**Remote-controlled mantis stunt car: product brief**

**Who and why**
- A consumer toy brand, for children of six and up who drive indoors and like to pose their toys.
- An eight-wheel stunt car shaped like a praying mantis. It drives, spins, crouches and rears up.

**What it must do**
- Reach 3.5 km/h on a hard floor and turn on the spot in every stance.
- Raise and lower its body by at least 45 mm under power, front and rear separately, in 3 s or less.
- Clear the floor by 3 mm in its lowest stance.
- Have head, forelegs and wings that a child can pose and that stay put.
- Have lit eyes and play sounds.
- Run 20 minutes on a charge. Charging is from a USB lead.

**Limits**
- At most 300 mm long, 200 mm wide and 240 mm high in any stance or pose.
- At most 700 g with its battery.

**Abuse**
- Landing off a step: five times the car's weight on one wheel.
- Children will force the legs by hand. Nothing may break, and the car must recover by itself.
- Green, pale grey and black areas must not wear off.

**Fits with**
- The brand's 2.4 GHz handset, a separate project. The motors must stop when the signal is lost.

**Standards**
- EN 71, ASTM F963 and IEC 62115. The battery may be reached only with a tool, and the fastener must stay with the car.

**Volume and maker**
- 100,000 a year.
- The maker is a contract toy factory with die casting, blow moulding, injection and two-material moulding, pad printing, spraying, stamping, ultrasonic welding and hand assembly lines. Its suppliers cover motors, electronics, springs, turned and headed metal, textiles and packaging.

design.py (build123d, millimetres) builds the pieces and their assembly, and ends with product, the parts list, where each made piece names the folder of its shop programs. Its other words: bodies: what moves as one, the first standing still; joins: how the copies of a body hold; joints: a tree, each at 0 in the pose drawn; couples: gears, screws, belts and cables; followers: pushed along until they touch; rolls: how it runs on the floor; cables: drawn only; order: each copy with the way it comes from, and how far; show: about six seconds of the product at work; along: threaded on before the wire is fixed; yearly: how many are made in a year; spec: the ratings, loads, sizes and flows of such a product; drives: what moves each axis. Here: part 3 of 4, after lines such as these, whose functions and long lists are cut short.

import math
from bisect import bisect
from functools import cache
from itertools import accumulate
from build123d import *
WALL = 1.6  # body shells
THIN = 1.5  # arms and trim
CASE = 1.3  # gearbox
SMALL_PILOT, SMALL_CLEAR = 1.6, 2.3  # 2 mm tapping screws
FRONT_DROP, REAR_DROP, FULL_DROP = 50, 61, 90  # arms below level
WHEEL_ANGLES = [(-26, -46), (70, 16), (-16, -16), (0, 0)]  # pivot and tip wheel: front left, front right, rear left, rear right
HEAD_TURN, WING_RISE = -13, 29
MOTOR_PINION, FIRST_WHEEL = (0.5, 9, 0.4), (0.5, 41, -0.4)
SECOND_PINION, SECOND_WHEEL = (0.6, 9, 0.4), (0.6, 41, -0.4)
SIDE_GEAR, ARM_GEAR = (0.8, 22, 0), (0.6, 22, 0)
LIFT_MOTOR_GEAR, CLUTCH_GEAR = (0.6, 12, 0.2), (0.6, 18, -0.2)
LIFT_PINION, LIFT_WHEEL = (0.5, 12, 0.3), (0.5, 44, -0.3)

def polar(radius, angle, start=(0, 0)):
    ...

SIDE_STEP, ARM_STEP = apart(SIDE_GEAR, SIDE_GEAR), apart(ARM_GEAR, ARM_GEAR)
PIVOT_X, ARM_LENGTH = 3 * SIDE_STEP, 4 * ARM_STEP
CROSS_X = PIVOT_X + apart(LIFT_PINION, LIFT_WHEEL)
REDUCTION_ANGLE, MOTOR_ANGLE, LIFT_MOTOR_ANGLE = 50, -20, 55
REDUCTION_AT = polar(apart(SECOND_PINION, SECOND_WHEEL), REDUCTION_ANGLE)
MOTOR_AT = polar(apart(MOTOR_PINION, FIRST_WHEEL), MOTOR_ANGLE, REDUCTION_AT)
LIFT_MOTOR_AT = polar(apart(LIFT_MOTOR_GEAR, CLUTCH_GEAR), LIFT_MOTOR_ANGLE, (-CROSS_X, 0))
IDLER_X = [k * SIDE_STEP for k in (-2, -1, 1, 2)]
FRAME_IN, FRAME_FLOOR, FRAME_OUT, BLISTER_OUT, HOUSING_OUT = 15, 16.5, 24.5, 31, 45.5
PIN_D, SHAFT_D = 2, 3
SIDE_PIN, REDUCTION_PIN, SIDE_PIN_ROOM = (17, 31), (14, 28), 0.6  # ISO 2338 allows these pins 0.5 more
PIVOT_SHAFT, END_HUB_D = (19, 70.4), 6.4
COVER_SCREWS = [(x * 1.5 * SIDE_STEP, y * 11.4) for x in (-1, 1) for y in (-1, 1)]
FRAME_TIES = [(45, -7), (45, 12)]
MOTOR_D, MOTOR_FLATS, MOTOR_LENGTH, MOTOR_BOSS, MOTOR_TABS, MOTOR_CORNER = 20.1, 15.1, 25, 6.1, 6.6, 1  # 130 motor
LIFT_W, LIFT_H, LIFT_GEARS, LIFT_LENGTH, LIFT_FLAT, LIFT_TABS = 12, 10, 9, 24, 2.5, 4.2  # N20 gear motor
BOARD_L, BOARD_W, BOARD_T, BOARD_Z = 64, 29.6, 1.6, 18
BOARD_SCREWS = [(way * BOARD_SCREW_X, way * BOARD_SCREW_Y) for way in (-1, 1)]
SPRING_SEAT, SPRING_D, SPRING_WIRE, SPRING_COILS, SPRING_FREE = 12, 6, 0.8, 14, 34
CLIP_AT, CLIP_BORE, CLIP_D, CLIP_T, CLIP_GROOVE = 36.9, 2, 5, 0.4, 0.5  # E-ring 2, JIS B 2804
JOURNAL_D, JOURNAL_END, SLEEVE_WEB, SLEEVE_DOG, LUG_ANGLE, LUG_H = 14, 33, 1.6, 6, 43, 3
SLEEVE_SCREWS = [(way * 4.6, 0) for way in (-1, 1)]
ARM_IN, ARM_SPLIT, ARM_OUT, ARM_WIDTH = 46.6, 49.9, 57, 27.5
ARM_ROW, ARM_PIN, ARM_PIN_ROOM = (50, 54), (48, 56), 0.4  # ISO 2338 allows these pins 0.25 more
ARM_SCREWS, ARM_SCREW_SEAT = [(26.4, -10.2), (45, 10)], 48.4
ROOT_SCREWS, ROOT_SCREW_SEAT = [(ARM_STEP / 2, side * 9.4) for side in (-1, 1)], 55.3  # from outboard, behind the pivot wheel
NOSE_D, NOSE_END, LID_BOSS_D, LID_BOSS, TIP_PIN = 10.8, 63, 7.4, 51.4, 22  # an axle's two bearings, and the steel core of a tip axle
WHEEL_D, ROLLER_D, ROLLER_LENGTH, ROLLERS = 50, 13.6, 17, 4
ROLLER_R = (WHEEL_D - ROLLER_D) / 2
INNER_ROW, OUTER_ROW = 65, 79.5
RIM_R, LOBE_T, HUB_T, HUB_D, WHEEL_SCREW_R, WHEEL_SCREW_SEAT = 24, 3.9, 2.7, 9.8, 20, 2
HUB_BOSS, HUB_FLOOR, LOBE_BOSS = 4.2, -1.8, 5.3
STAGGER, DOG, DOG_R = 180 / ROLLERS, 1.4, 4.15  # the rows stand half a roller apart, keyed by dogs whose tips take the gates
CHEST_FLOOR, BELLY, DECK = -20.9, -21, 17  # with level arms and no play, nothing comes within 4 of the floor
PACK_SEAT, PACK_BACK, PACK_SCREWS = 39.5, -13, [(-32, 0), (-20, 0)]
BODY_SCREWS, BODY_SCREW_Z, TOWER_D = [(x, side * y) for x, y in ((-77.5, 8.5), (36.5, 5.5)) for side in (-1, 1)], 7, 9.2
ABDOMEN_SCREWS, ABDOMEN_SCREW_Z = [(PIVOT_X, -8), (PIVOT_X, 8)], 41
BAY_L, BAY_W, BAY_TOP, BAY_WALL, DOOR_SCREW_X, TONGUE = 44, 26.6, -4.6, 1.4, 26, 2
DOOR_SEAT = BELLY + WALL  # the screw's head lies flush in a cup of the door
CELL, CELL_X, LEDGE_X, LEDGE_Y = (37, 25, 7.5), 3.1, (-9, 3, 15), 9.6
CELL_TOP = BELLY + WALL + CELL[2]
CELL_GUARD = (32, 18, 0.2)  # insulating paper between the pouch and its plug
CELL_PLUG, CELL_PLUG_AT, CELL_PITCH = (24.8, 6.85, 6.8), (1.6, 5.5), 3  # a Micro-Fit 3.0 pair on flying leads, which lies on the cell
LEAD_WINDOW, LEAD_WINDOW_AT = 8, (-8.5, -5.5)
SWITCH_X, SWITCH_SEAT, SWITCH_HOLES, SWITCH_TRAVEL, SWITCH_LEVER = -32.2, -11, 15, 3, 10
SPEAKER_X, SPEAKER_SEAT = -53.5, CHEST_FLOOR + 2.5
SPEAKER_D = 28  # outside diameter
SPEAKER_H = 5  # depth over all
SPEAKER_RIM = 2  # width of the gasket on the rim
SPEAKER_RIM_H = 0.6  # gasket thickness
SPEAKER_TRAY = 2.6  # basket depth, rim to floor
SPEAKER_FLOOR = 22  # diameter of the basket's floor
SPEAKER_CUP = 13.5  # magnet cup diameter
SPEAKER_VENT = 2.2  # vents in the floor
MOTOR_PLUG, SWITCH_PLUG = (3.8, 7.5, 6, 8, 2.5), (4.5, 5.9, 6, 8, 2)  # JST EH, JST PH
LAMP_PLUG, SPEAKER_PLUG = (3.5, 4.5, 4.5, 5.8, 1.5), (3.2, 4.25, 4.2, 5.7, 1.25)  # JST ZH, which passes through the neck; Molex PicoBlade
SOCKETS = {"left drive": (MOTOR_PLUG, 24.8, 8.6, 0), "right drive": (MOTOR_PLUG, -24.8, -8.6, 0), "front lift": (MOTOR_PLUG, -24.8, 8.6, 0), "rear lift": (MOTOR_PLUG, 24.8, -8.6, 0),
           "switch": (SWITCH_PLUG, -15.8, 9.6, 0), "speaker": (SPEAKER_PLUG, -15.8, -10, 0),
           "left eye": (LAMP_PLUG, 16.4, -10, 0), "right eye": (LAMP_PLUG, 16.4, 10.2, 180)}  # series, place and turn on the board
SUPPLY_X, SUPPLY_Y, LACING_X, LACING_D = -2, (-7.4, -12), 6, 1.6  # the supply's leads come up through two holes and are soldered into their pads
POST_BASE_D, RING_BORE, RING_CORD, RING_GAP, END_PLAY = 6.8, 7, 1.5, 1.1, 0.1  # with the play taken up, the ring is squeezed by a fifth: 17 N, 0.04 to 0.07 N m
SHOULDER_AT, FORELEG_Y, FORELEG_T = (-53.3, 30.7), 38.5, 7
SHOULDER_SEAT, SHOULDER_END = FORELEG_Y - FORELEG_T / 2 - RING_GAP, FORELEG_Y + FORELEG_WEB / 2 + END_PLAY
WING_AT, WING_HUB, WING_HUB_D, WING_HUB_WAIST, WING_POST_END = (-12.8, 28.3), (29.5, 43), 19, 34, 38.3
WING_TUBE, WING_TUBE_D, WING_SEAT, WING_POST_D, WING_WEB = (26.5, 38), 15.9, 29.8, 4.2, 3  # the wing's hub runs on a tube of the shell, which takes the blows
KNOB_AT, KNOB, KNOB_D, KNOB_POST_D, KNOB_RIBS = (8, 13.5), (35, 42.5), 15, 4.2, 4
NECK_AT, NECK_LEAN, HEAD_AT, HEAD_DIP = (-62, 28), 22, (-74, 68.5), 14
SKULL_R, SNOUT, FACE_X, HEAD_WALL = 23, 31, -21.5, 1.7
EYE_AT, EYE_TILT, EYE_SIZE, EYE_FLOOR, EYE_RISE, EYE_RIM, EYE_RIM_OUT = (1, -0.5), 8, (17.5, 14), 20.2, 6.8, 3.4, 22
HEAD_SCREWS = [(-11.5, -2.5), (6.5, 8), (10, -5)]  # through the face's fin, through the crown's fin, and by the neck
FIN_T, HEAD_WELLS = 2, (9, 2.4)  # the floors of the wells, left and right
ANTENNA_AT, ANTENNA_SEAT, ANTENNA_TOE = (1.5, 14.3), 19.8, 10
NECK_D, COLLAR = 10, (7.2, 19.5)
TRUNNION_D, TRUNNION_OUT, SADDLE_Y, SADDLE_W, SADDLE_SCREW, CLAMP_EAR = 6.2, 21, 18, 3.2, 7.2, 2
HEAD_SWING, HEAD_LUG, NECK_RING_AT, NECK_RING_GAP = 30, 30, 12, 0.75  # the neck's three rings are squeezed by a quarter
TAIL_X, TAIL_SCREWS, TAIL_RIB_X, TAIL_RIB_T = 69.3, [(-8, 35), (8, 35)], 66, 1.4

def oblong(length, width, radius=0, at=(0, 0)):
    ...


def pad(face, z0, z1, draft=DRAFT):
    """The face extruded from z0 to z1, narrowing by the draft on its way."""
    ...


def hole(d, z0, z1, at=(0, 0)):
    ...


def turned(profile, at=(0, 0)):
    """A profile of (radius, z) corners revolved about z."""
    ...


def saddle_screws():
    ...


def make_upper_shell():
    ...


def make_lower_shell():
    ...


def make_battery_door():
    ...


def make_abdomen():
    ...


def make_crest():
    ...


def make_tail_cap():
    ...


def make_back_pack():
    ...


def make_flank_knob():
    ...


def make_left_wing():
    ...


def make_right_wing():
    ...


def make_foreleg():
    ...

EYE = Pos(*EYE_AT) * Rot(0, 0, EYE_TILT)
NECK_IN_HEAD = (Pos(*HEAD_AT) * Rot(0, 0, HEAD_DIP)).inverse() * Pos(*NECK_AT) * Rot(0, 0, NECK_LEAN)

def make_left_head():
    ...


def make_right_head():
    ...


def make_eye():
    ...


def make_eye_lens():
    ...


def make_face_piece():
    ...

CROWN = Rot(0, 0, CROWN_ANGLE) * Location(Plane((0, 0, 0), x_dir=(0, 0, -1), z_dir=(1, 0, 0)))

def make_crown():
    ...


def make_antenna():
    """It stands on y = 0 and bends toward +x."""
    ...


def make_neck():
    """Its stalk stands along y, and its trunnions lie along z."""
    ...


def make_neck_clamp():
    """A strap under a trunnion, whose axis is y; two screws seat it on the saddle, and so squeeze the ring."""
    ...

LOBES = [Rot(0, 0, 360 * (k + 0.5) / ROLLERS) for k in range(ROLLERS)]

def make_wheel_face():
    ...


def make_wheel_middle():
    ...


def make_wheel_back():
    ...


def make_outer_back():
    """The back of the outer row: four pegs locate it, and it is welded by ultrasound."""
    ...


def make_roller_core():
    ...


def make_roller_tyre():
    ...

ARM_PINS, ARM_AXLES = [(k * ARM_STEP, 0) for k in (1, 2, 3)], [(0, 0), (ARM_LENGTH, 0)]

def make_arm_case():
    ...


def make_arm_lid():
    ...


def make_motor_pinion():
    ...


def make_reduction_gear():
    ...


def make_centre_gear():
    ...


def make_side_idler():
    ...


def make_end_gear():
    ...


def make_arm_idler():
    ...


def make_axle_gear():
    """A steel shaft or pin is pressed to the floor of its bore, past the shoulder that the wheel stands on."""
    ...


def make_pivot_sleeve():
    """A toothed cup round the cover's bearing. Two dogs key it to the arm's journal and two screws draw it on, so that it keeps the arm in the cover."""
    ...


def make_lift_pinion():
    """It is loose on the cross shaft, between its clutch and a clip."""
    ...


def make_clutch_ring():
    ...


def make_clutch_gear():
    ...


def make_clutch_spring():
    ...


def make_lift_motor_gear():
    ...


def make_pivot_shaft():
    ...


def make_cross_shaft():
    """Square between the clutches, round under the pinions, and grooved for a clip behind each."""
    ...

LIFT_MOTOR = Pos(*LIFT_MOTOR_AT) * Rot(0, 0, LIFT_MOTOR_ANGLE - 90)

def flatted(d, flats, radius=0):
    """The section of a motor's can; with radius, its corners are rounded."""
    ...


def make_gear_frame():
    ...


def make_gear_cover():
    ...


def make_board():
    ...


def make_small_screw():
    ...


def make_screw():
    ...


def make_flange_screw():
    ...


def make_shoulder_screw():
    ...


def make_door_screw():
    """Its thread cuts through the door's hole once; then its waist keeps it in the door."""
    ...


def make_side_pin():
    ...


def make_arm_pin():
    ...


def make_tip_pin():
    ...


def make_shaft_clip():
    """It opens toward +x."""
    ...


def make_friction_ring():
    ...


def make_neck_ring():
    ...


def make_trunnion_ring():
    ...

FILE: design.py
def make_drive_motor():
    with BuildPart() as motor:
        add(pad(flatted(MOTOR_D, MOTOR_FLATS, MOTOR_CORNER), 0, 5 - MOTOR_LENGTH, 0))
        fillet(motor.faces().sort_by(Axis.Z)[-1].edges(), 0.9)
        add([pad(flatted(MOTOR_D - 1, MOTOR_FLATS - 1), 5 - MOTOR_LENGTH, -MOTOR_LENGTH, 0), hole(MOTOR_BOSS, -MOTOR_LENGTH - 1.5, 1.6)])
        add([pad(oblong(0.4, 2, at=(x, 0)), -MOTOR_LENGTH, -MOTOR_LENGTH - 3, 0) for x in (-MOTOR_TABS, MOTOR_TABS)])
        add(hole(PIN_D + 0.04, -2.6, 2), mode=Mode.SUBTRACT)
    return motor.part


def make_drive_motor_shaft():
    with BuildPart() as shaft:
        add(turned([(0, -2.5), (1, -2.5), (1, 8.8), (0.8, 9), (0, 9)]))
    return shaft.part


def make_lift_motor():
    with BuildPart() as motor:
        add([pad(oblong(LIFT_W, LIFT_H), z0, z1, 0) for z0, z1 in ((0, -1.5), (1 - LIFT_GEARS, -LIFT_GEARS))])
        add([hole(2, -1, -LIFT_GEARS, (way * (LIFT_W / 2 - 1.1), -way * (LIFT_H / 2 - 1.1))) for way in (-1, 1)] + [hole(5.8, 1 - LIFT_GEARS, -5, (-1.8, -1.8))])
        add([pad(flatted(LIFT_W, LIFT_H), -LIFT_GEARS, -LIFT_LENGTH, 0), hole(4, 0, 0.8), hole(5, -LIFT_LENGTH, -LIFT_LENGTH - 1)])
        add([pad(oblong(0.4, 1.8, at=(x, 0)), -LIFT_LENGTH, -LIFT_LENGTH - 3, 0) for x in (-LIFT_TABS, LIFT_TABS)])
        add(hole(SHAFT_D + 0.06, -2, 2), mode=Mode.SUBTRACT)
    return motor.part


def make_lift_motor_shaft():
    with BuildPart() as shaft:
        add([hole(SHAFT_D, -4.5, 10), hole(7, -4.5, -1.7)])
        add(pad(oblong(4, 2, at=(0, LIFT_FLAT - SHAFT_D / 2 + 1)), 1, 11, 0), mode=Mode.SUBTRACT)
    return shaft.part


def make_speaker_basket():
    a, b, g = SPEAKER_D / 2 - SPEAKER_RIM - 0.8, SPEAKER_FLOOR / 2, -SPEAKER_RIM_H
    with BuildPart() as basket:
        with BuildSketch(Plane.XZ):  # 0.5 mm sheet, pressed to a tray with a flat rim
            with BuildLine():
                Polyline((0, -SPEAKER_TRAY), (b, -SPEAKER_TRAY), (a, g), (SPEAKER_D / 2, g), (SPEAKER_D / 2, g - 0.5), (a + 0.5, g - 0.5), (b + 0.4, -SPEAKER_TRAY - 0.5), (0, -SPEAKER_TRAY - 0.5), close=True)
            make_face()
        revolve(axis=Axis.Z)
        with PolarLocations((SPEAKER_CUP + SPEAKER_FLOOR) / 4, 6):
            Cylinder(SPEAKER_VENT / 2, 100, mode=Mode.SUBTRACT)
        with Locations((0, 0, -SPEAKER_H)):
            Cylinder(SPEAKER_CUP / 2, SPEAKER_H - SPEAKER_TRAY, align=(Align.CENTER, Align.CENTER, Align.MIN))  # the magnet in its cup
        fillet(basket.edges().group_by(Axis.Z)[0], 0.5)
    return basket.part


def make_speaker_cone():
    a, g, c = SPEAKER_D / 2 - SPEAKER_RIM, -SPEAKER_RIM_H, SPEAKER_CUP * 0.36
    roll, low = 0.07 * SPEAKER_D, -SPEAKER_TRAY + 0.6
    with BuildPart() as cone:
        with BuildSketch(Plane.XZ):  # rim, roll, cone and dome: one curve drawn twice, 0.25 mm apart
            with BuildLine():
                for up in (0, 0.25):
                    Line((a - 0.02, g + up), (a - 0.8, g + up))
                    ThreePointArc((a - 0.8, g + up), (a - 0.8 - roll / 2, g + up + 0.1 * roll), (a - 0.8 - roll, g + up))
                    Line((a - 0.8 - roll, g + up), (c, low + up))
                    ThreePointArc((c, low + up), (c / 2, low + up + 0.19 * c), (0, low + up + 0.25 * c))
                Line((a - 0.02, g), (a - 0.02, g + 0.25))
                Line((0, low + 0.25 * c), (0, low + 0.25 * c + 0.25))
            make_face()
        revolve(axis=Axis.Z)
    return cone.part


def make_speaker_gasket():
    with BuildPart() as gasket:
        Cylinder(SPEAKER_D / 2, SPEAKER_RIM_H, align=(Align.CENTER, Align.CENTER, Align.MAX))
        Cylinder(SPEAKER_D / 2 - SPEAKER_RIM, SPEAKER_RIM_H, align=(Align.CENTER, Align.CENTER, Align.MAX), mode=Mode.SUBTRACT)
    return gasket.part


def make_speaker_terminals():
    wide = (SPEAKER_FLOOR - SPEAKER_CUP) / 2 - 0.6
    with BuildPart() as terminals:
        with Locations((0, -(SPEAKER_FLOOR + SPEAKER_CUP) / 4, -SPEAKER_TRAY - 0.5)):
            Box(SPEAKER_CUP * 0.38, wide, 0.6, align=(Align.CENTER, Align.CENTER, Align.MAX))
        with Locations((-SPEAKER_CUP * 0.1, -(SPEAKER_FLOOR + SPEAKER_CUP) / 4, -SPEAKER_TRAY - 1.1), (SPEAKER_CUP * 0.1, -(SPEAKER_FLOOR + SPEAKER_CUP) / 4, -SPEAKER_TRAY - 1.1)):
            Cylinder(min(wide, SPEAKER_CUP * 0.2) * 0.4, 0.2, align=(Align.CENTER, Align.CENTER, Align.MAX))  # solder
    return terminals.part


def make_battery():
    with BuildPart() as battery:
        add(pad(oblong(*CELL[:2]), 0, CELL[2], 0))
        fillet(battery.edges().filter_by(Axis.X), 2)
    return battery.part


def make_cell_guard():
    with BuildPart() as guard:
        add(pad(oblong(*CELL_GUARD[:2]), 0, CELL_GUARD[2], 0))
    return guard.part


def make_switch():
    """Its ears lie on z = 0, and its lever slides along y."""
    with BuildPart() as switch:
        add([pad(oblong(5.6, SWITCH_HOLES + 4.6, 1), 0, 0.5, 0), pad(oblong(5.6, 10.6), 0.5, 5, 0), *(pad(oblong(1.4, 0.4, at=(0, 3 * k)), 5, 7.5, 0) for k in (-1, 0, 1))])
        add([pad(oblong(3.1, 3.1 + SWITCH_TRAVEL), 0, 1.5, 0), *(hole(SMALL_CLEAR, 0, 0.5, (0, way * SWITCH_HOLES / 2)) for way in (-1, 1))], mode=Mode.SUBTRACT)
    return switch.part


def make_switch_lever():
    with BuildPart() as lever:
        add(pad(oblong(3, 3, at=(0, -SWITCH_TRAVEL / 2)), 1.45, -SWITCH_LEVER, 0))
    return lever.part


def header(series):
    t, w, h, *_ = series
    with BuildPart() as socket:
        add(pad(oblong(t, w), 0, h, 0))
        add([pad(oblong(t - 1, w - 1.2), 1.5, h, 0), pad(oblong(1, 2, at=(t / 2 - 0.5, 0)), 1.5, h, 0)], mode=Mode.SUBTRACT)
    return socket.part


def housing(series):
    t, w, h, top, _ = series
    with BuildPart() as plug:
        add([pad(oblong(t - 1.04, w - 1.24), 1.5, h, 0), pad(oblong(1, 1.9, at=(t / 2 - 0.5, 0)), 1.5, h, 0), pad(oblong(t, w), h, top, 0)])
    return plug.part


def make_socket():
    return header(MOTOR_PLUG)


def make_plug():
    return housing(MOTOR_PLUG)


def make_medium_socket():
    return header(SWITCH_PLUG)


def make_medium_plug():
    return housing(SWITCH_PLUG)


def make_small_socket():
    return header(LAMP_PLUG)


def make_small_plug():
    return housing(LAMP_PLUG)


def make_mini_socket():
    return header(SPEAKER_PLUG)


def make_mini_plug():
    return housing(SPEAKER_PLUG)


def bar(x0, x1, width, z0, z1):
    return pad(oblong(x1 - x0, width, at=((x0 + x1) / 2, 0)), z0, z1, 0)


def make_cell_socket():
    """The half on the board's leads, which leave toward +x; it has the catch."""
    length, width, _ = CELL_PLUG
    with BuildPart() as socket:
        add([bar(-4.5, length / 2, width, 0, 4.9), bar(-3.5, -2, 1.4, 4.9, 5.8)])
        add(bar(-4.5, 2, width - 1.2, 0.7, 4.2), mode=Mode.SUBTRACT)
    return socket.part


def make_cell_plug():
    """The half on the cell's leads, with the thumb latch."""
    length, width, high = CELL_PLUG
    with BuildPart() as plug:
        add([bar(-length / 2, -4.5, width, 0, 4.9), bar(-4.5, 1.6, width - 1.4, 0.8, 4.1)])
        add([bar(-7.5, -6, 3.4, 4.9, 5.9), bar(-11.5, -0.8, 3.4, 5.9, high), bar(-1.95, -0.8, 3.4, 5, 5.9)])
    return plug.part


def make_eye_lamp():
    with BuildPart() as lamp:
        add([turned([(0, 0), (1.9, 0), (1.9, 1), (1.5, 1), (1.5, 5.16, 1.45), (0, 5.16)]), pad(oblong(3, 0.5), 0, -4, 0)])
    return lamp.part


# Where everything stands

def fall(drop):
    return ARM_LENGTH * math.sin(math.radians(drop)), PIVOT_X + ARM_LENGTH * math.cos(math.radians(drop))


def meshed(angle, driver, driven, toward):
    """The angle of a gear that lies in the direction toward from its driver, which stands at angle."""
    return toward + 180 + 180 / driven[1] - (angle - toward) * driver[1] / driven[1]


def spot(x, y, angle=0, z=0):
    return Pos(x, y, z) * Rot(0, 0, angle)


def row_of(angle, size, count, toward=0):
    """The angles of equal gears in a row, after the first."""
    return list(accumulate(range(count), lambda a, _: meshed(a, size, size, toward), initial=angle))[1:]


PITCH = math.degrees(math.atan2(fall(REAR_DROP)[0] - fall(FRONT_DROP)[0], fall(REAR_DROP)[1] + fall(FRONT_DROP)[1]))
PIVOT_Z = WHEEL_D / 2 + fall(FRONT_DROP)[0] * math.cos(math.radians(PITCH)) + fall(FRONT_DROP)[1] * math.sin(math.radians(PITCH))
CAR = Pos(0, 0, PIVOT_Z) * Rot(0, -PITCH, 0)
FLIP, LEFT = Rot(180, 0, 0), CAR * Location(Plane.XZ)
SIDES = [LEFT, CAR * Rot(0, 0, 180) * Location(Plane.XZ)]
# Each arm: its name, side, end of that side, and drop. The left frame carries the front lift motor, the right frame the rear one.
CORNERS = [("front left", 0, -1, FRONT_DROP), ("front right", 1, 1, FRONT_DROP), ("rear left", 0, 1, REAR_DROP), ("rear right", 1, -1, REAR_DROP)]
SWINGS = [90 - end * (90 + drop) for _, _, end, drop in CORNERS]
ARMS = [SIDES[side] * spot(end * PIVOT_X, 0, swing) for (_, side, end, _), swing in zip(CORNERS, SWINGS)]

ARM_IDLERS, AXLES, WHEELS = [], [], []
for arm, swing, (pivot, tip) in zip(ARMS, SWINGS, WHEEL_ANGLES):
    *idlers, last = row_of(pivot - swing, ARM_GEAR, 4)
    last, turn = min(((last + k * 360 / ARM_GEAR[1], 60 * j) for k in range(ARM_GEAR[1]) for j in range(3)), key=lambda p: abs((sum(p) + swing - tip + 45) % 90 - 45))
    ARM_IDLERS += [arm * spot(*at, angle) for at, angle in zip(ARM_PINS, idlers)]
    AXLES += [arm * spot(0, 0, pivot - swing), arm * spot(ARM_LENGTH, 0, last)]
    WHEELS += [AXLES[-2], AXLES[-1] * Rot(0, 0, turn)]
ROWS = [wheel * spot(0, 0, angle, z) for wheel in WHEELS for angle, z in ((-STAGGER, INNER_ROW), (0, OUTER_ROW))]
ROLLER_PLACES = [row * Rot(0, 0, 360 * k / ROLLERS) * Pos(ROLLER_R, 0) * Rot(90, 0, 0) for row in ROWS for k in range(ROLLERS)]

ROW_ANGLES = {way: row_of(0, SIDE_GEAR, 3, 90 - 90 * way) for way in (-1, 1)}
SIDE_IDLERS = [side * spot(x, 0, ROW_ANGLES[1 if x > 0 else -1][round(abs(x) / SIDE_STEP) - 1]) for side in SIDES for x in IDLER_X]
END_GEARS = [SIDES[side] * spot(end * PIVOT_X, 0, ROW_ANGLES[end][2]) for _, side, end, _ in CORNERS]
REDUCTION_TURN = meshed(0, SECOND_WHEEL, SECOND_PINION, REDUCTION_ANGLE)
PINION_TURN = meshed(REDUCTION_TURN, FIRST_WHEEL, MOTOR_PINION, MOTOR_ANGLE)
CROSS_TURNS = [meshed(SWINGS[a], LIFT_WHEEL, LIFT_PINION, 180) for a in (0, 3)]
CROSS_SHAFTS = [side * spot(-CROSS_X, 0, turn) for side, turn in zip(SIDES, CROSS_TURNS)]
LIFT_PINIONS = [CROSS_SHAFTS[0], CROSS_SHAFTS[0] * FLIP, CROSS_SHAFTS[1] * FLIP, CROSS_SHAFTS[1]]
LIFT_ROTORS = [side * spot(*LIFT_MOTOR_AT, meshed(turn, CLUTCH_GEAR, LIFT_MOTOR_GEAR, LIFT_MOTOR_ANGLE)) for side, turn in zip(SIDES, CROSS_TURNS)]

NECK = LEFT * spot(*NECK_AT, NECK_LEAN)
HEAD = NECK * Rot(0, HEAD_TURN, 0) * NECK_IN_HEAD.inverse()
EYES = [HEAD * EYE * turn * Pos(0, 0, EYE_FLOOR) for turn in (Pos(), FLIP)]

FACE = HEAD * Pos(FACE_X, 0) * Rot(0, -90, 0)
ANTENNAE = [HEAD * Pos(ANTENNA_AT[0], ANTENNA_SEAT, way * ANTENNA_AT[1]) * Rot(0, way * ANTENNA_TOE, 0) for way in (1, -1)]
on_flanks = lambda at, z: [LEFT * Pos(*at, z), LEFT * Pos(*at, -z) * FLIP]
WING, PACK_PLACE, CELL_PAIR = LEFT * spot(*WING_AT, WING_RISE), CAR * Pos(0, 0, PACK_SEAT), CAR * Pos(*CELL_PLUG_AT, CELL_TOP + CELL_GUARD[2])
SWITCH, SPEAKER = CAR * Pos(SWITCH_X, 0, SWITCH_SEAT), CAR * spot(SPEAKER_X, 0, -90, SPEAKER_SEAT) * FLIP
SOCKET_PLACES = {series: [CAR * spot(*at, BOARD_Z + BOARD_T) for kind, *at in SOCKETS.values() if kind == series] for series in (MOTOR_PLUG, SWITCH_PLUG, LAMP_PLUG, SPEAKER_PLUG)}

if __name__ == "__main__":
    screw, small_screw, flange_screw, side_pin, arm_pin = make_screw(), make_small_screw(), make_flange_screw(), make_side_pin(), make_arm_pin()
    frame, cover, motor, motor_shaft, pinion = make_gear_frame(), make_gear_cover(), make_drive_motor(), make_drive_motor_shaft(), make_motor_pinion()
    reduction, centre, side_idler, end_gear = make_reduction_gear(), make_centre_gear(), make_side_idler(), make_end_gear()
    lift_motor, lift_shaft, lift_gear, cross_shaft = make_lift_motor(), make_lift_motor_shaft(), make_lift_motor_gear(), make_cross_shaft()
    clutch_ring, clutch_gear, spring, lift_pinion, sleeve = make_clutch_ring(), make_clutch_gear(), make_clutch_spring(), make_lift_pinion(), make_pivot_sleeve()
    case, lid, arm_idler, axle, pivot_shaft = make_arm_case(), make_arm_lid(), make_arm_idler(), make_axle_gear(), make_pivot_shaft()
    wheel_face, wheel_middle, wheel_back, core, tyre = make_wheel_face(), make_wheel_middle(), make_wheel_back(), make_roller_core(), make_roller_tyre()
    eye, lens, lamp, antenna, clamp, trunnion_ring = make_eye(), make_eye_lens(), make_eye_lamp(), make_antenna(), make_neck_clamp(), make_trunnion_ring()
    foreleg, knob, ring, socket, plug = make_foreleg(), make_flank_knob(), make_friction_ring(), make_socket(), make_plug()
    tip_pin, clip, outer_back, shoulder_screw, small_socket, small_plug = make_tip_pin(), make_shaft_clip(), make_outer_back(), make_shoulder_screw(), make_small_socket(), make_small_plug()
    assembly = Compound(children=[
        CAR * make_lower_shell(),  # Lower shell-1
        CAR * make_upper_shell(),  # Upper shell-1
        *[CAR * Pos(*at, BODY_SCREW_Z - WALL) * FLIP * screw for at in BODY_SCREWS],  # Body screw
        CAR * make_battery_door(),  # Battery door-1
        CAR * Pos(DOOR_SCREW_X, 0, DOOR_SEAT) * FLIP * make_door_screw(),  # Door screw-1
        CAR * Pos(CELL_X, 0, BELLY + WALL) * make_battery(),  # Battery-1
        CAR * Pos(CELL_X, 0, CELL_TOP) * make_cell_guard(),  # Cell guard-1
        CELL_PAIR * make_cell_plug(),  # Cell plug-1
        CELL_PAIR * make_cell_socket(),  # Cell socket-1
        SWITCH * make_switch(),  # Power switch-1
        SWITCH * make_switch_lever(),  # Power switch lever-1
        *[SWITCH * Pos(0, way * SWITCH_HOLES / 2, 0.5) * small_screw for way in (-1, 1)],  # Switch screw
        SPEAKER * make_speaker_basket(),  # Speaker-1
        SPEAKER * make_speaker_cone(),  # Speaker cone-1
        SPEAKER * make_speaker_gasket(),  # Speaker gasket-1
        SPEAKER * make_speaker_terminals(),  # Speaker terminals-1
        *[place * socket for place in SOCKET_PLACES[MOTOR_PLUG]],  # Socket
        *[place * plug for place in SOCKET_PLACES[MOTOR_PLUG]],  # Plug
        SOCKET_PLACES[SWITCH_PLUG][0] * make_medium_socket(),  # Medium socket-1
        SOCKET_PLACES[SWITCH_PLUG][0] * make_medium_plug(),  # Medium plug-1
        *[place * small_socket for place in SOCKET_PLACES[LAMP_PLUG]],  # Small socket
        *[place * small_plug for place in SOCKET_PLACES[LAMP_PLUG]],  # Small plug
        SOCKET_PLACES[SPEAKER_PLUG][0] * make_mini_socket(),  # Mini socket-1
        SOCKET_PLACES[SPEAKER_PLUG][0] * make_mini_plug(),  # Mini plug-1
        CAR * Pos(0, 0, BOARD_Z) * make_board(),  # Main board-1
        *[CAR * Pos(*at, BOARD_Z + BOARD_T) * small_screw for at in BOARD_SCREWS],  # Board screw
        *[side * frame for side in SIDES],  # Gear frame
        *[side * Pos(*at, WALL) * screw for side in SIDES for at in FRAME_TIES],  # Frame screw
        *[side * cover for side in SIDES],  # Gear cover
        *[side * Pos(*at, FRAME_OUT + CASE) * screw for side in SIDES for at in COVER_SCREWS],  # Cover screw
        *[side * Pos(*at) * side_pin for side in SIDES for at in [*((x, 0, SIDE_PIN[0]) for x in IDLER_X + [0]), (*REDUCTION_AT, REDUCTION_PIN[0])]],  # Side pin
        *[side * Pos(*MOTOR_AT, FRAME_IN) * motor for side in SIDES],  # Drive motor
        *[side * Pos(*MOTOR_AT, FRAME_IN) * motor_shaft for side in SIDES],  # Drive motor shaft
        *[side * spot(*MOTOR_AT, PINION_TURN) * pinion for side in SIDES],  # Motor pinion
        *[side * spot(*REDUCTION_AT, REDUCTION_TURN) * reduction for side in SIDES],  # Reduction gear
        *[side * centre for side in SIDES],  # Centre gear
        *[place * side_idler for place in SIDE_IDLERS],  # Side idler
        *[place * end_gear for place in END_GEARS],  # End gear
        *[side * LIFT_MOTOR * Pos(0, 0, FRAME_IN) * lift_motor for side in SIDES],  # Lift motor
        *[place * Pos(0, 0, FRAME_IN) * lift_shaft for place in LIFT_ROTORS],  # Lift motor shaft
        *[place * lift_gear for place in LIFT_ROTORS],  # Lift motor gear
        *[place * cross_shaft for place in CROSS_SHAFTS],  # Cross shaft
        *[place * FLIP * clutch_ring for place in CROSS_SHAFTS],  # Clutch ring
        *[place * clutch_gear for place in CROSS_SHAFTS],  # Clutch gear
        *[place * Pos(0, 0, -SPRING_SEAT) * spring for place in CROSS_SHAFTS],  # Clutch spring
        *[place * lift_pinion for place in LIFT_PINIONS],  # Lift pinion
        *[place * Pos(0, 0, CLIP_AT) * clip for place in LIFT_PINIONS],  # Shaft clip
        *[arm * sleeve for arm in ARMS],  # Pivot sleeve
        *[arm * Pos(*at, JOURNAL_END - SLEEVE_WEB) * FLIP * small_screw for arm in ARMS for at in SLEEVE_SCREWS],  # Sleeve screw
        *[arm * lid for arm in ARMS],  # Arm lid
        *[arm * case for arm in ARMS],  # Arm case
        *[arm * Pos(*at, ARM_SCREW_SEAT) * FLIP * small_screw for arm in ARMS for at in ARM_SCREWS],  # Arm screw
        *[arm * Pos(*at, ROOT_SCREW_SEAT) * small_screw for arm in ARMS for at in ROOT_SCREWS],  # Arm root screw
        *[arm * Pos(*at, ARM_PIN[0]) * arm_pin for arm in ARMS for at in ARM_PINS],  # Arm pin
        *[place * arm_idler for place in ARM_IDLERS],  # Arm idler
        *[place * axle for place in AXLES],  # Axle gear
        *[place * pivot_shaft for place in AXLES[::2]],  # Pivot shaft
        *[place * Pos(0, 0, PIVOT_SHAFT[1] - TIP_PIN) * tip_pin for place in AXLES[1::2]],  # Tip pin
        *[row * wheel_middle for row in ROWS[::2]],  # Wheel middle
        *[row * wheel_face for row in ROWS[1::2]],  # Wheel face
        *[row * FLIP * wheel_back for row in ROWS[::2]],  # Wheel back
        *[row * FLIP * outer_back for row in ROWS[1::2]],  # Outer back
        *[row * FLIP * lobe * Pos(WHEEL_SCREW_R, 0, WHEEL_SCREW_SEAT) * small_screw for row in ROWS[::2] for lobe in LOBES],  # Wheel screw
        *[row * Pos(0, 0, HUB_FLOOR) * small_screw for row in ROWS[1::2]],  # Hub screw
        *[place * core for place in ROLLER_PLACES],  # Roller core
        *[place * tyre for place in ROLLER_PLACES],  # Roller tyre
        CAR * make_abdomen(),  # Abdomen-1
        *[CAR * Pos(*at, ABDOMEN_SCREW_Z - WALL) * FLIP * screw for at in ABDOMEN_SCREWS],  # Abdomen screw
        CAR * make_crest(),  # Crest-1
        CAR * make_tail_cap(),  # Tail cap-1
        *[CAR * Pos(TAIL_RIB_X - TAIL_RIB_T / 2, *at) * Rot(0, -90, 0) * small_screw for at in TAIL_SCREWS],  # Tail screw
        PACK_PLACE * make_back_pack(),  # Back pack-1
        *[PACK_PLACE * Pos(*at, -WALL) * FLIP * small_screw for at in PACK_SCREWS],  # Pack screw
        *[place * knob for place in on_flanks(KNOB_AT, 0)],  # Flank knob
        WING * make_left_wing(),  # Left wing-1
        WING * make_right_wing(),  # Right wing-1
        *[LEFT * Pos(*SHOULDER_AT, way * FORELEG_Y) * foreleg for way in (1, -1)],  # Foreleg
        *[place * ring for at, seat in ((WING_AT, WING_SEAT), (SHOULDER_AT, SHOULDER_SEAT)) for place in on_flanks(at, seat + RING_GAP / 2)],  # Friction ring
        *[place * flange_screw for place in on_flanks(WING_AT, WING_POST_END)],  # Pivot screw
        *[place * shoulder_screw for place in on_flanks(SHOULDER_AT, SHOULDER_END)],  # Shoulder screw
        NECK * make_neck(),  # Neck-1
        NECK * Pos(0, NECK_RING_AT) * Rot(90, 0, 0) * make_neck_ring(),  # Neck ring-1
        *[NECK * Pos(0, 0, way * SADDLE_Y) * trunnion_ring for way in (1, -1)],  # Trunnion ring
        *[CAR * Pos(NECK_AT[0], side * SADDLE_Y, NECK_AT[1]) * clamp for side in (-1, 1)],  # Neck clamp
        *[CAR * Pos(*at, NECK_AT[1] - CLAMP_EAR) * FLIP * small_screw for at in saddle_screws()],  # Clamp screw
        HEAD * make_left_head(),  # Left head-1
        HEAD * make_right_head(),  # Right head-1
        *[HEAD * Pos(*at, -HEAD_WELLS[1]) * FLIP * screw for at in HEAD_SCREWS],  # Head screw
        FACE * make_face_piece(),  # Face piece-1
        HEAD * CROWN * make_crown(),  # Crown-1
        *[place * eye for place in EYES],  # Eye
        *[place * lens for place in EYES],  # Eye lens
        *[place * Pos(0, 0, -THIN - 1) * lamp for place in EYES],  # Eye lamp
        *[place * antenna for place in ANTENNAE],  # Antenna
    ])


GREEN, BLACK, PALE, WHITE = "#a4cc14 plastic", "#141416 plastic", "#d3dadb plastic", "#f2f2ec plastic"
MADE = {
    ("ABS", PALE): ["Lower shell", "Upper shell", "Battery door", "Gear cover"],
    ("ABS", GREEN): ["Wheel face", "Wheel middle", "Wheel back", "Outer back", "Crest", "Tail cap", "Flank knob", "Left wing", "Right wing", "Foreleg", "Face piece", "Crown", "Eye"],
    ("ABS", BLACK): ["Gear frame", "Abdomen", "Back pack", "Neck", "Neck clamp", "Left head", "Right head"],
    ("ABS", WHITE): ["Eye lens"],
    ("ABS", "#2b2422 plastic"): ["Arm case", "Arm lid"],
    ("acetal (POM)", WHITE): ["Motor pinion", "Centre gear", "End gear", "Axle gear", "Lift pinion", "Lift motor gear"],
    ("PP", WHITE): ["Roller core"],
    ("PA6", WHITE): ["Reduction gear", "Side idler", "Arm idler", "Pivot sleeve", "Clutch gear", "Clutch ring"],
    ("TPE", "#26262a plastic"): ["Roller tyre"],
    ("TPE", WHITE): ["Antenna"],
    ("cold-heading steel C10C", "zinc steel"): ["Pivot shaft", "Cross shaft"],
    ("spring steel", "steel"): ["Clutch spring"],
    ("FR4", "green"): ["Main board"],
}
DRIVE_MOTOR, LIFT_UNIT = "small brushed DC motor 130, 3.7 V, 13000 rpm, with knurled shaft and 100 nF suppression capacitor", "micro metal gear motor N20, 3 V, 50 rpm, with 100 nF suppression capacitor"
SLIDE_SWITCH, LOUDSPEAKER = "slide switch SPDT with ears 15 mm apart, 3 A, 3 mm travel, lever 10", "small loudspeaker 28 x 5, 8 ohm, 0.5 W"
BOUGHT = {
    **{name: {"bought": "TAPPING 2.3x8"} for name in ("Body screw", "Frame screw", "Cover screw", "Abdomen screw", "Head screw")},
    **{name: {"bought": "TAPPING 2x6"} for name in ("Board screw", "Switch screw", "Arm screw", "Arm root screw", "Sleeve screw", "Wheel screw", "Hub screw", "Tail screw", "Pack screw", "Clamp screw")},
    "Pivot screw": {"bought": "flange head tapping screw 2 x 6", "material": "steel", "finish": "zinc steel", "grams": 0.3, "threads": [{"male": True, "d": 2, "pitch": -0.9, "from": [0, 0, 0], "to": [0, 0, -6]}]},
    "Shoulder screw": {"bought": "flange head tapping screw 2.6 x 8", "material": "steel", "finish": "zinc steel", "grams": 0.6, "threads": [{"male": True, "d": 2.6, "pitch": -1.1, "from": [0, 0, 0], "to": [0, 0, -8]}]},
    "Door screw": {"bought": "captive tapping screw 2 x 6, waisted under the head", "material": "steel", "finish": "zinc steel", "grams": 0.2,
                   "threads": [{"male": True, "d": 2, "pitch": -0.9, "from": [0, 0, -WALL - 0.2], "to": [0, 0, -6]}]},
    "Side pin": {"bought": "ISO2338 2x14"}, "Arm pin": {"bought": "ISO2338 2x8"}, "Tip pin": {"bought": "ISO2338 3x22"}, "Shaft clip": {"bought": "E-ring 2, JIS B 2804", "material": "spring steel", "finish": "blackened steel"}, "Eye lamp": {"bought": "LED 3"},
    "Friction ring": {"bought": "ORING 7x1.5"}, "Trunnion ring": {"bought": "ORING 6x1"}, "Neck ring": {"bought": "ORING 10x1"},
    "Drive motor": {"bought": DRIVE_MOTOR, "material": "steel", "finish": "zinc steel", "grams": 16.6},
    "Drive motor shaft": {"bought": DRIVE_MOTOR, "material": "steel", "finish": "steel", "grams": 0.27},
    "Lift motor": {"bought": LIFT_UNIT, "material": "steel", "finish": "zinc steel", "grams": 8.5},
    "Lift motor shaft": {"bought": LIFT_UNIT, "material": "steel", "finish": "steel", "grams": 1.5},
    "Power switch": {"bought": SLIDE_SWITCH, "material": "zinc steel", "finish": "zinc steel", "grams": 1.3},
    "Power switch lever": {"bought": SLIDE_SWITCH, "material": "pom", "finish": "black plastic", "grams": 0.2},
    "Speaker": {"bought": LOUDSPEAKER, "material": "zinc steel", "finish": "zinc steel", "grams": 5.2},
    "Speaker cone": {"bought": LOUDSPEAKER, "material": "paper or polyester film", "finish": "black", "grams": 0.16, "flexible": True},
    "Speaker gasket": {"bought": LOUDSPEAKER, "material": "grey board", "finish": "grey", "grams": 0.08},
    "Speaker terminals": {"bought": LOUDSPEAKER, "material": "epoxy board with solder pads", "finish": "green", "grams": 0.03},
    **{name: {"bought": "JST EH two-pin socket with its keyed plug, 3 A", "material": "nylon with tinned brass contacts", "finish": "white plastic", "grams": 0.2} for name in ("Socket", "Plug")},
    **{name: {"bought": "JST PH two-pin socket with its keyed plug, 2 A", "material": "nylon with tinned brass contacts", "finish": "white plastic", "grams": 0.15} for name in ("Medium socket", "Medium plug")},
    **{name: {"bought": "Molex PicoBlade two-pin socket with its keyed plug, 1 A", "material": "nylon with tinned brass contacts", "finish": "white plastic", "grams": 0.05} for name in ("Mini socket", "Mini plug")},
    **{name: {"bought": "JST ZH two-pin socket with its keyed plug, 1 A", "material": "nylon with tinned brass contacts", "finish": "white plastic", "grams": 0.07} for name in ("Small socket", "Small plug")},
    **{name: {"bought": "Micro-Fit 3.0 two-pin wire-to-wire socket with its keyed, latched plug, 5 A", "material": "nylon with tinned brass contacts", "finish": "black plastic", "grams": 0.6} for name in ("Cell socket", "Cell plug")},
    "Cell guard": {"bought": "self-adhesive insulating paper tape 18 x 0.2", "material": "paper", "finish": "dark green", "grams": 0.1},
    "Battery": {"bought": "lithium polymer battery pack 752535, 3.7 V, 0.6 Ah, 15C, with protection board, thermistor and keyed plug", "material": "cell in aluminium foil", "finish": "aluminium", "grams": 15},
}
PIECES = {**{name: {"folder": name.lower().replace(" ", "_"), "material": material, "finish": finish} for (material, finish), names in MADE.items() for name in names}, **BOUGHT}
PIECES["Outer back"]["set"] = True  # its energy directors melt down as it is welded


def named(piece, first, count=1):
    """The names of count copies, from the one with index first."""
    return [f"{piece}-{k + 1}" for k in range(first, first + count)]


def one(piece, index=0):
    return named(piece, index)[0]


def point(place, *at):
    return [round(v, 3) for v in (place * Pos(*at or (0, 0, 0))).position]


def way(place, *toward):
    return [round(v, 6) for v in (place * Pos(*toward)).position - place.position]


def hinge(name, on, place, axis=(0, 0, 1), **more):
    return {"name": name, "type": "hinge", "on": on, "moves": name, "at": point(place), "axis": way(place, *axis), **more}


def mesh(follows, drive, ratio, follower, driver):
    return {"follows": follows, "drive": drive, "ratio": ratio, "between": [follower, driver]}


def put(copies, place=None, toward=(0, 0, 1), travel=30):
    return {"put": [copies] if isinstance(copies, str) else copies, **({"from": way(place, *toward), "travel": travel} if place else {})}


def past_neck(copy, side):
    """A half of the head comes down beside the neck and closes on it."""
    return {"put": [copy], "path": [way(NECK * Rot(0, HEAD_TURN, 0), *move) for move in ((0, 0, side * 3.9), (0, 9, 0), (0, 0, side * 30))]}


def group(name, *steps):
    return {"group": name, "steps": list(steps)}


UP, DOWN = (0, 0, 1), (0, 0, -1)
BODIES, JOINTS, COUPLES, FOLLOWERS, JOINS, ORDER = {"body": []}, [], [], [], [], []
WHEEL_NAMES = [f"{corner} {which} wheel" for corner, *_ in CORNERS for which in ("pivot", "tip")]
PLUG_PIECES = {MOTOR_PLUG: ("Socket", "Plug"), SWITCH_PLUG: ("Medium socket", "Medium plug"), LAMP_PLUG: ("Small socket", "Small plug"), SPEAKER_PLUG: ("Mini socket", "Mini plug")}
BOARD_SOCKETS, BOARD_PLUGS = ([copy for series, places in SOCKET_PLACES.items() for copy in named(PLUG_PIECES[series][half], 0, len(places))] for half in (0, 1))

# Wheels: each row is built by itself
for w, wheel in enumerate(WHEEL_NAMES):
    BODIES[wheel] = [one("Axle gear", w), one("Wheel middle", w), one("Wheel face", w), one("Hub screw", w), one("Wheel back", w), one("Outer back", w), *named("Wheel screw", 4 * w, 4)]
    JOINS.append([one("Outer back", w), one("Wheel face", w), "weld"])
    for r, front, back, screws in ((2 * w, "Wheel middle", "Wheel back", [put(named("Wheel screw", 4 * w, 4), WHEELS[w], DOWN, 12)]), (2 * w + 1, "Wheel face", "Outer back", [])):
        for k in range(ROLLERS * r, ROLLERS * (r + 1)):
            BODIES[f"roller {k + 1}"] = [one("Roller core", k), one("Roller tyre", k)]
            JOINS.append([one("Roller tyre", k), one("Roller core", k), "overmould"])
            ORDER.append(group(f"roller {k + 1}", put(one("Roller core", k)), put(one("Roller tyre", k)) | {"in_place": "poured"}))  # injected round the core in a second mould
        ORDER.append(group(f"row {r + 1}", put(one(front, w)), *(put(f"@roller {ROLLERS * r + k + 1}", ROWS[r], DOWN, 20) for k in range(ROLLERS)),
                           put(one(back, w), ROWS[r], DOWN, 20), *screws))

# Arms, with their rows of five gears
for a, (corner, side, end, drop) in enumerate(CORNERS):
    arm, (pivot, tip) = f"{corner} arm", WHEEL_NAMES[2 * a:2 * a + 2]
    BODIES[arm] = [one("Pivot sleeve", a), *named("Sleeve screw", 2 * a, 2), one("Arm lid", a), one("Arm case", a), *named("Arm screw", 2 * a, 2), *named("Arm root screw", 2 * a, 2), *named("Arm pin", 3 * a, 3)]
    BODIES[pivot] += [one("End gear", a), one("Pivot shaft", a)]
    BODIES[tip].append(one("Tip pin", a))
    JOINTS += [hinge(arm, "body", ARMS[a] * Pos(0, 0, HOUSING_OUT), (0, 0, -end), range=[-drop, FULL_DROP - drop]), hinge(pivot, "body", AXLES[2 * a] * Pos(0, 0, HOUSING_OUT)),
               hinge(tip, arm, AXLES[2 * a + 1] * Pos(0, 0, ARM_OUT))]
    train = [(pivot, one("Axle gear", 2 * a)), *((f"{corner} arm idler {k + 1}", one("Arm idler", 3 * a + k)) for k in range(3)), (tip, one("Axle gear", 2 * a + 1))]
    for k, (name, copy) in enumerate(train[1:-1]):
        BODIES[name] = [copy]
        JOINTS.append(hinge(name, arm, ARM_IDLERS[3 * a + k] * Pos(0, 0, ARM_ROW[0])))
    # The first idler is a planet in constant mesh with the pivot's gear: it turns whether that gear turns or the arm swings
    FOLLOWERS.append({"joint": train[1][0], "between": [train[1][1], train[0][1]], "pushed": True})
    COUPLES += [mesh(b[0], c[0], -1, b[1], c[1]) for c, b in zip(train[1:], train[2:])]
    JOINS.append([one("Pivot shaft", a), one("End gear", a), "press"])
    for wheel, axle_copy, core_copy in ((pivot, train[0][1], one("Pivot shaft", a)), (tip, train[-1][1], one("Tip pin", a))):
        JOINS.append([core_copy, axle_copy, "press"])
        ORDER.append(group(f"{wheel} axle", put(axle_copy), put(core_copy, ARMS[a], DOWN, 25)))
    ORDER.append(group(arm, put(one("Arm case", a)), *(put(f"@{wheel} axle", ARMS[a], DOWN) for wheel in (pivot, tip)), put(named("Arm pin", 3 * a, 3), ARMS[a], DOWN, 12),
                       *(put(copy, ARMS[a], DOWN, 12) for _, copy in train[1:-1]),
                       put(one("Arm lid", a), ARMS[a], DOWN, 40), put(named("Arm screw", 2 * a, 2), ARMS[a], DOWN, 12), put(named("Arm root screw", 2 * a, 2), ARMS[a], UP, 12)))
JOINTS += [hinge(f"roller {k + 1}", WHEEL_NAMES[k // (2 * ROLLERS)], place) for k, place in enumerate(ROLLER_PLACES)]

# Gearbox: a side's wheel drive, and the lift of one pair of arms
CLUTCH_STEPS, SIDE_STEPS = [], []
for s, (side, pair, driven, other) in enumerate([("left", "front", 0, 1), ("right", "rear", 3, 2)]):
    place, ends = SIDES[s], {end: a for a, (_, at, end, _) in enumerate(CORNERS) if at == s}
    idlers = [(f"{side} idler {k + 1}", one("Side idler", 4 * s + k), SIDE_IDLERS[4 * s + k]) for k in range(4)]
    middle = (f"{side} centre gear", one("Centre gear", s), place)
    reduction, rotor = (f"{side} reduction gear", one("Reduction gear", s), place * Pos(*REDUCTION_AT)), (f"{side} rotor", one("Motor pinion", s), place * Pos(*MOTOR_AT))
    shaft, lift = (f"{pair} cross shaft", one("Clutch gear", s), CROSS_SHAFTS[s]), (f"{pair} lift rotor", one("Lift motor gear", s), LIFT_ROTORS[s])
    for name, copy, at in [*idlers, middle, reduction, rotor, shaft, lift]:
        BODIES[name] = [copy]
        JOINTS.append(hinge(name, "body", at * Pos(0, 0, FRAME_OUT)))
    BODIES[rotor[0]].append(one("Drive motor shaft", s))
    BODIES[lift[0]].append(one("Lift motor shaft", s))
    # Each lift pinion turns with the cross shaft only until its face teeth ride over those of the clutch gear or ring
    BODIES[shaft[0]] += [one("Cross shaft", s), one("Clutch ring", s), one("Clutch spring", s), *named("Lift pinion", 2 * s, 2), *named("Shaft clip", 2 * s, 2)]
    first, last = ((WHEEL_NAMES[2 * ends[end]], one("End gear", ends[end])) for end in (-1, 1))
    train = [first, *idlers[:2], middle, *idlers[2:], last][::1 - 2 * s]
    COUPLES += [mesh(b[0], c[0], -1, b[1], c[1]) for c, b in zip(train, train[1:])]
    COUPLES += [mesh(reduction[0], middle[0], -SECOND_WHEEL[1] / SECOND_PINION[1], reduction[1], middle[1]), mesh(rotor[0], reduction[0], -FIRST_WHEEL[1] / MOTOR_PINION[1], rotor[1], reduction[1]),
                mesh(shaft[0], f"{CORNERS[driven][0]} arm", -LIFT_WHEEL[1] / LIFT_PINION[1], one("Lift pinion", driven), one("Pivot sleeve", driven)),
                mesh(f"{CORNERS[other][0]} arm", shaft[0], -LIFT_PINION[1] / LIFT_WHEEL[1], one("Pivot sleeve", other), one("Lift pinion", other)),
                mesh(lift[0], shaft[0], -CLUTCH_GEAR[1] / LIFT_MOTOR_GEAR[1], lift[1], shaft[1])]
    JOINS += [[one("Drive motor shaft", s), rotor[1], "press"], [one("Lift motor shaft", s), lift[1], "press"], *([copy, one("Cross shaft", s), "snap"] for copy in named("Shaft clip", 2 * s, 2))]
    ORDER.append(group(f"{side} frame", put(one("Gear frame", s)), put([one("Drive motor", s), one("Drive motor shaft", s)], place, DOWN, 30),
                       put([one("Lift motor", s), one("Lift motor shaft", s)], place, DOWN, 30), put(rotor[1], place, UP, 12), put(lift[1], place, UP, 12)))
    near, far = ([put(copy, LIFT_PINIONS[a], UP, 35), put(one("Lift pinion", a), LIFT_PINIONS[a], UP, 25), put(one("Shaft clip", a), LIFT_PINIONS[a], (-1, 0, 0), 6)]
                 for copy, a in ((shaft[1], driven), (one("Clutch ring", s), other)))
    ORDER.append(group(f"{pair} clutch", put(one("Cross shaft", s)), *near, put(one("Clutch spring", s), place, DOWN, 60)))
    CLUTCH_STEPS += [put(named("Frame screw", 2 * s, 2), place), put(f"@{pair} clutch", place, UP, 80), *far]
    # The arms are fixed in the cover in the open. It goes on with the arms against their stops, which sets left and right in step.
    ORDER.append(group(f"{side} cover", put(one("Gear cover", s)), *(step for a in ends.values() for step in (
        put(f"@{CORNERS[a][0]} arm", place, UP, 40), put(one("Pivot sleeve", a), place, DOWN, 25), put(named("Sleeve screw", 2 * a, 2), place, DOWN, 20), put(one("End gear", a), place, DOWN, 15)))))
    SIDE_STEPS += [put(named("Side pin", 6 * s, 6), place, UP, 20), *(put(copy, place, UP, 20) for _, copy, _ in [reduction, middle, *idlers]),
                   put(f"@{side} cover", place, UP, 35), put(named("Cover screw", 4 * s, 4), place, UP, 25)]
ORDER.append(group("board", put("Main board-1"), put(BOARD_SOCKETS, CAR, UP, 10)))
ORDER.append(group("gearbox", put("@left frame"), put("@right frame", SIDES[1], UP, 40), *CLUTCH_STEPS, *SIDE_STEPS))

# What is set by hand, and the power switch
BODIES |= {"left wing": ["Left wing-1"], "right wing": ["Right wing-1"], "left foreleg": ["Foreleg-1"], "right foreleg": ["Foreleg-2"], "neck": ["Neck-1", "Neck ring-1", *named("Trunnion ring", 0, 2)], "switch": ["Power switch lever-1"],
           "head": ["Left head-1", "Right head-1", "Face piece-1", "Crown-1", *named("Head screw", 0, 3), *(copy for piece in ("Eye", "Eye lens", "Eye lamp", "Antenna") for copy in named(piece, 0, 2))]}
for k, (side, sign) in enumerate((("left", 1), ("right", -1))):
    JOINTS += [hinge(f"{side} wing", "body", WING * Pos(0, 0, sign * WING_POST_END), range=[-20, 66], holds_by=[one("Friction ring", k), f"{side.title()} wing-1"]),
               hinge(f"{side} foreleg", "body", LEFT * Pos(*SHOULDER_AT, sign * FORELEG_Y), DOWN, range=[0, 117], holds_by=[one("Friction ring", 2 + k), one("Foreleg", k)])]
    half = f"{side.title()} head-1"
    JOINS += [[one("Flank knob", k), "Upper shell-1", "glue"], *([one(piece, k), half, how] for piece, how in (("Eye", "glue"), ("Antenna", "snap"), ("Eye lamp", "glue")))]
    ORDER.append(group(f"{side} head", put(half), put(one("Eye lamp", k), EYES[k], DOWN, 25), put(one("Antenna", k), HEAD, (0, 0, -sign), 22)))
JOINTS += [hinge("neck", "body", NECK, range=[-22, 59], holds_by=["Trunnion ring-1", "Neck clamp-1"]),
           hinge("head", "neck", NECK * Pos(0, COLLAR[0]), (0, 1, 0), range=[-HEAD_SWING - HEAD_TURN, HEAD_SWING - HEAD_TURN], holds_by=["Neck ring-1", "Left head-1"]),
           {"name": "switch", "type": "slide", "on": "body", "moves": "switch", "at": point(SWITCH), "axis": [0, 1, 0], "range": [0, SWITCH_TRAVEL]}]
JOINS += [["Speaker gasket-1", "Lower shell-1", "glue"], ["Cell guard-1", "Battery-1", "glue"], ["Cell socket-1", "Cell guard-1", "rests"], ["Crest-1", "Abdomen-1", "glue"], *([copy, "Main board-1", "solder"] for copy in BOARD_SOCKETS)]

ORDER += [
    group("abdomen", put("Abdomen-1"), put("Crest-1", CAR, UP, 10), put("Tail cap-1", CAR, (1, 0, 0), 15), put(named("Tail screw", 0, 2), CAR, (-1, 0, 0), 8)),
    group("stalk", put("Neck-1"), put("Trunnion ring-1", NECK, UP, 6), put("Trunnion ring-2", NECK, DOWN, 6)),
    group("top", put("Upper shell-1"), put("Back pack-1", CAR, UP, 10), put(named("Pack screw", 0, 2), CAR, DOWN), put("@abdomen", CAR, UP, 40), put(named("Abdomen screw", 0, 2), CAR, DOWN, 50),
          put("@stalk", CAR, DOWN, 50), put(named("Neck clamp", 0, 2), CAR, DOWN), put(named("Clamp screw", 0, 4), CAR, DOWN), put("Neck ring-1", NECK, (0, 1, 0), 14),
          past_neck("@left head", 1), past_neck("@right head", -1), put("Face piece-1", FACE, UP, 20), put("Crown-1", HEAD * CROWN, UP, 20), put(named("Head screw", 0, 3), HEAD, DOWN, 30),
          *(put(one(piece, k), EYES[k], UP, 12) for k in (0, 1) for piece in ("Eye lens", "Eye"))),
    # The board's supply leads hang out through the bay: the cell is plugged in outside the car, and the pair is laid in with it.
    group("cell", put("Battery-1"), put("Cell guard-1", CAR, UP, 10), put(["Cell socket-1", "Cell plug-1"], CAR, UP, 10)),
    put("Lower shell-1"), put(["Speaker-1", "Speaker cone-1", "Speaker gasket-1", "Speaker terminals-1"], CAR),
    put(["Power switch-1", "Power switch lever-1"], CAR), put(named("Switch screw", 0, 2), CAR),
    # The eyes' leads are long enough to be plugged in while the top lies beside the chassis; their slack goes into the abdomen.
    put("@gearbox", CAR, UP, 50), put("@board", CAR, UP, 20), put(named("Board screw", 0, 2), CAR, UP, 15), put(BOARD_PLUGS, CAR, UP, 10), put("@top", CAR, UP, 40), put(named("Body screw", 0, 4), CAR, DOWN, 40),
    *(step for k, out in enumerate((UP, DOWN)) for step in (
        put([one("Flank knob", k), one("Friction ring", k), one("Friction ring", 2 + k)], LEFT, out, 15), put([("Left wing-1", "Right wing-1")[k], one("Foreleg", k)], LEFT, out, 25),
        put([one("Pivot screw", k), one("Shoulder screw", k)], LEFT, out, 15))),
    *(step for w, wheel in enumerate(WHEELS) for step in (put(f"@row {2 * w + 1}", wheel, UP, 25), put(f"@row {2 * w + 2}", wheel, UP, 15), put(one("Hub screw", w), wheel, UP, 15))),
    put("@cell", CAR, DOWN, 20), {"put": ["Battery door-1"], "path": [way(CAR, TONGUE + 0.1, 0, 0), way(CAR, 0, 0, -12)]}, put("Door screw-1", CAR, DOWN, 12),
]


def lead(d, colour, corners, bend=4):
    """A wire through corners (body, place, point), each rounded to the bend's radius."""
    spots = [(name, (place * Pos(*at)).position) for name, place, at in corners]
    ways = [(b - a).normalized() for (_, a), (_, b) in zip(spots, spots[1:])]
    through = [(*spots[0], ways[0])]
    for (name, at), before, after in zip(spots[1:], ways, ways[1:]):
        cut = bend * math.tan(math.radians(before.get_angle(after)) / 2)
        through += [(name, at - before * cut, before), (name, at + after * cut, after)] if cut > 0.3 else [(name, at, after)]
    return {"d": d, "finish": f"{colour} plastic", "through": [[name, [round(v, 2) for v in at], [round(v, 4) for v in toward]] for name, at, toward in through + [(*spots[-1], ways[-1])]]}


def in_body(points, turn=0):
    return [("body", CAR * Rot(0, 0, turn), at) for at in points]


def into(socket, pin, high):
    """The last corners of a lead: over its plug, and down into it."""
    (*_, top, pitch), x, y, _ = SOCKETS[socket]
    return in_body([(x, y + pin * pitch / 2, z) for z in (high, BOARD_Z + BOARD_T + top)])


LOW_LOOM, HIGH_LOOM, RISER_X, UNDER_WALL, SLACK = 32.4, 34.8, 34.2, 22.8, (42, 38)
CABLES = []

for turn, drive, lift in ((0, "left drive", "front lift"), (180, "right drive", "rear lift")):
    (x, z), out = MOTOR_AT, -1 if turn else 1
    (ax, az), (bx, bz) = (polar(tab * LIFT_TABS, LIFT_MOTOR_ANGLE - 90, LIFT_MOTOR_AT) for tab in (1, -1))
    CABLES += [lead(1, "red", in_body([(x + MOTOR_TABS, 12.5, z), (RISER_X, 12.5, z), (RISER_X, 12.5, LOW_LOOM)], turn) + into(drive, out, LOW_LOOM)),
               lead(1, "black", in_body([(x - MOTOR_TABS, 11, z - 0.8), (x - MOTOR_TABS, 11, 1), (RISER_X, 11, 1), (RISER_X, 11, LOW_LOOM)], turn) + into(drive, -out, LOW_LOOM)),
               lead(1, "red", in_body([(ax, 10.8, az), (-53, 10.8, 1), (-RISER_X, 10.8, 1), (-RISER_X, 10.8, LOW_LOOM)], turn) + into(lift, -out, LOW_LOOM)),
               lead(1, "black", in_body([(bx, 11.8, bz), (-62.5, 12.3, 15), (-55, 12.3, 12), (-51, 12.3, 4), (-RISER_X, 12.3, 4), (-RISER_X, 12.3, LOW_LOOM)], turn) + into(lift, out, LOW_LOOM))]
# The cell's leads to its plug, and the board's leads from their pads, through the lacing holes and the bay's roof to the socket
(x, y), (wx, wy), level, top = CELL_PLUG_AT, LEAD_WINDOW_AT, CELL_TOP + CELL_GUARD[2] + 2.45, BOARD_Z + BOARD_T
for colour, pin, pad_y in (("red", -1, SUPPLY_Y[0]), ("black", 1, SUPPLY_Y[1])):
    off, cell, front, back = pin * CELL_PITCH / 2, CELL_TOP - CELL[2] / 2, -20.2 - pin * 0.8, 19.5 + pin * 1.2
    CABLES += [lead(1.3, colour, in_body([(CELL_X - CELL[0] / 2, wy - off, cell), (front, wy - off, cell), (front, y + off, level), (x - CELL_PLUG[0] / 2, y + off, level)]), 3.9),
               lead(1.3, colour, in_body([(SUPPLY_X, pad_y, top), (SUPPLY_X, pad_y, top + 4.2), (LACING_X, pad_y, top + 4.2), (LACING_X, pad_y, 10), (wx, wy - off, 0), (wx, wy - off, level),
                                          (back, wy - off, level), (back, y + off, level), (x + CELL_PLUG[0] / 2, y + off, level)]), 3.9)]
for pin, colour in ((1, "blue"), (-1, "yellow")):
    lug = 1.5 + pin * 1.5
    CABLES += [lead(0.8, "red", in_body([(SWITCH_X, lug, SWITCH_SEAT + 7.4), (-RISER_X, lug, 3), (-RISER_X, lug, LOW_LOOM)]) + into("switch", pin, LOW_LOOM)),
               lead(0.8, colour, in_body([(SPEAKER_X + 9, pin * 1.35, SPEAKER_SEAT + 4.2), (-38, pin - 3, SPEAKER_SEAT + 5), (-38, pin - 3, LOW_LOOM)]) + into("speaker", pin, LOW_LOOM))]
    # The lamps' leads come down through the neck with their plugs on, pass under the thorax's end wall, and lie in a loop in the abdomen.
    for side, eye in ((1, "left eye"), (-1, "right eye")):
        leg, run, turn = (EYE_AT[0] + pin * 1.27, EYE_AT[1]), -side * (1 + pin / 2), SLACK[0] - pin * 0.6
        loop = [(-49, run, 20), (-42, run, HIGH_LOOM), (-18, run, HIGH_LOOM), (-10, run, UNDER_WALL), (1, run, UNDER_WALL), (11, run, SLACK[1]), (turn, run, SLACK[1]),
                (turn, SOCKETS[eye][2] + side * pin * LAMP_PLUG[-1] / 2, SLACK[1])]
        CABLES.append(lead(0.8, colour, [("head", HEAD, (*leg, side * (EYE_FLOOR - THIN - 5))), ("head", HEAD, (*leg, side * 2)), ("head", NECK, (pin * 0.7, COLLAR[1] + 6, side * 0.7)),
                                         ("neck", NECK, (pin * 0.7, 0, side * 0.7)), ("body", NECK, (pin * 0.7, -9.5 + pin * 0.7, side * 0.7)), *in_body(loop), *into(eye, side * pin, SLACK[1])], 3.5))

WHEEL_RATIO, ARM_RATIO = FIRST_WHEEL[1] * SECOND_WHEEL[1] / (MOTOR_PINION[1] * SECOND_PINION[1]), LIFT_WHEEL[1] / LIFT_PINION[1]
LIFT_RATIO = ARM_RATIO * CLUTCH_GEAR[1] / LIFT_MOTOR_GEAR[1]
WHEEL_YIELD, LIFT_YIELD = 0.96**9, 0.94  # nine meshes from a motor to a tip wheel; a stage of the lift with its bearings
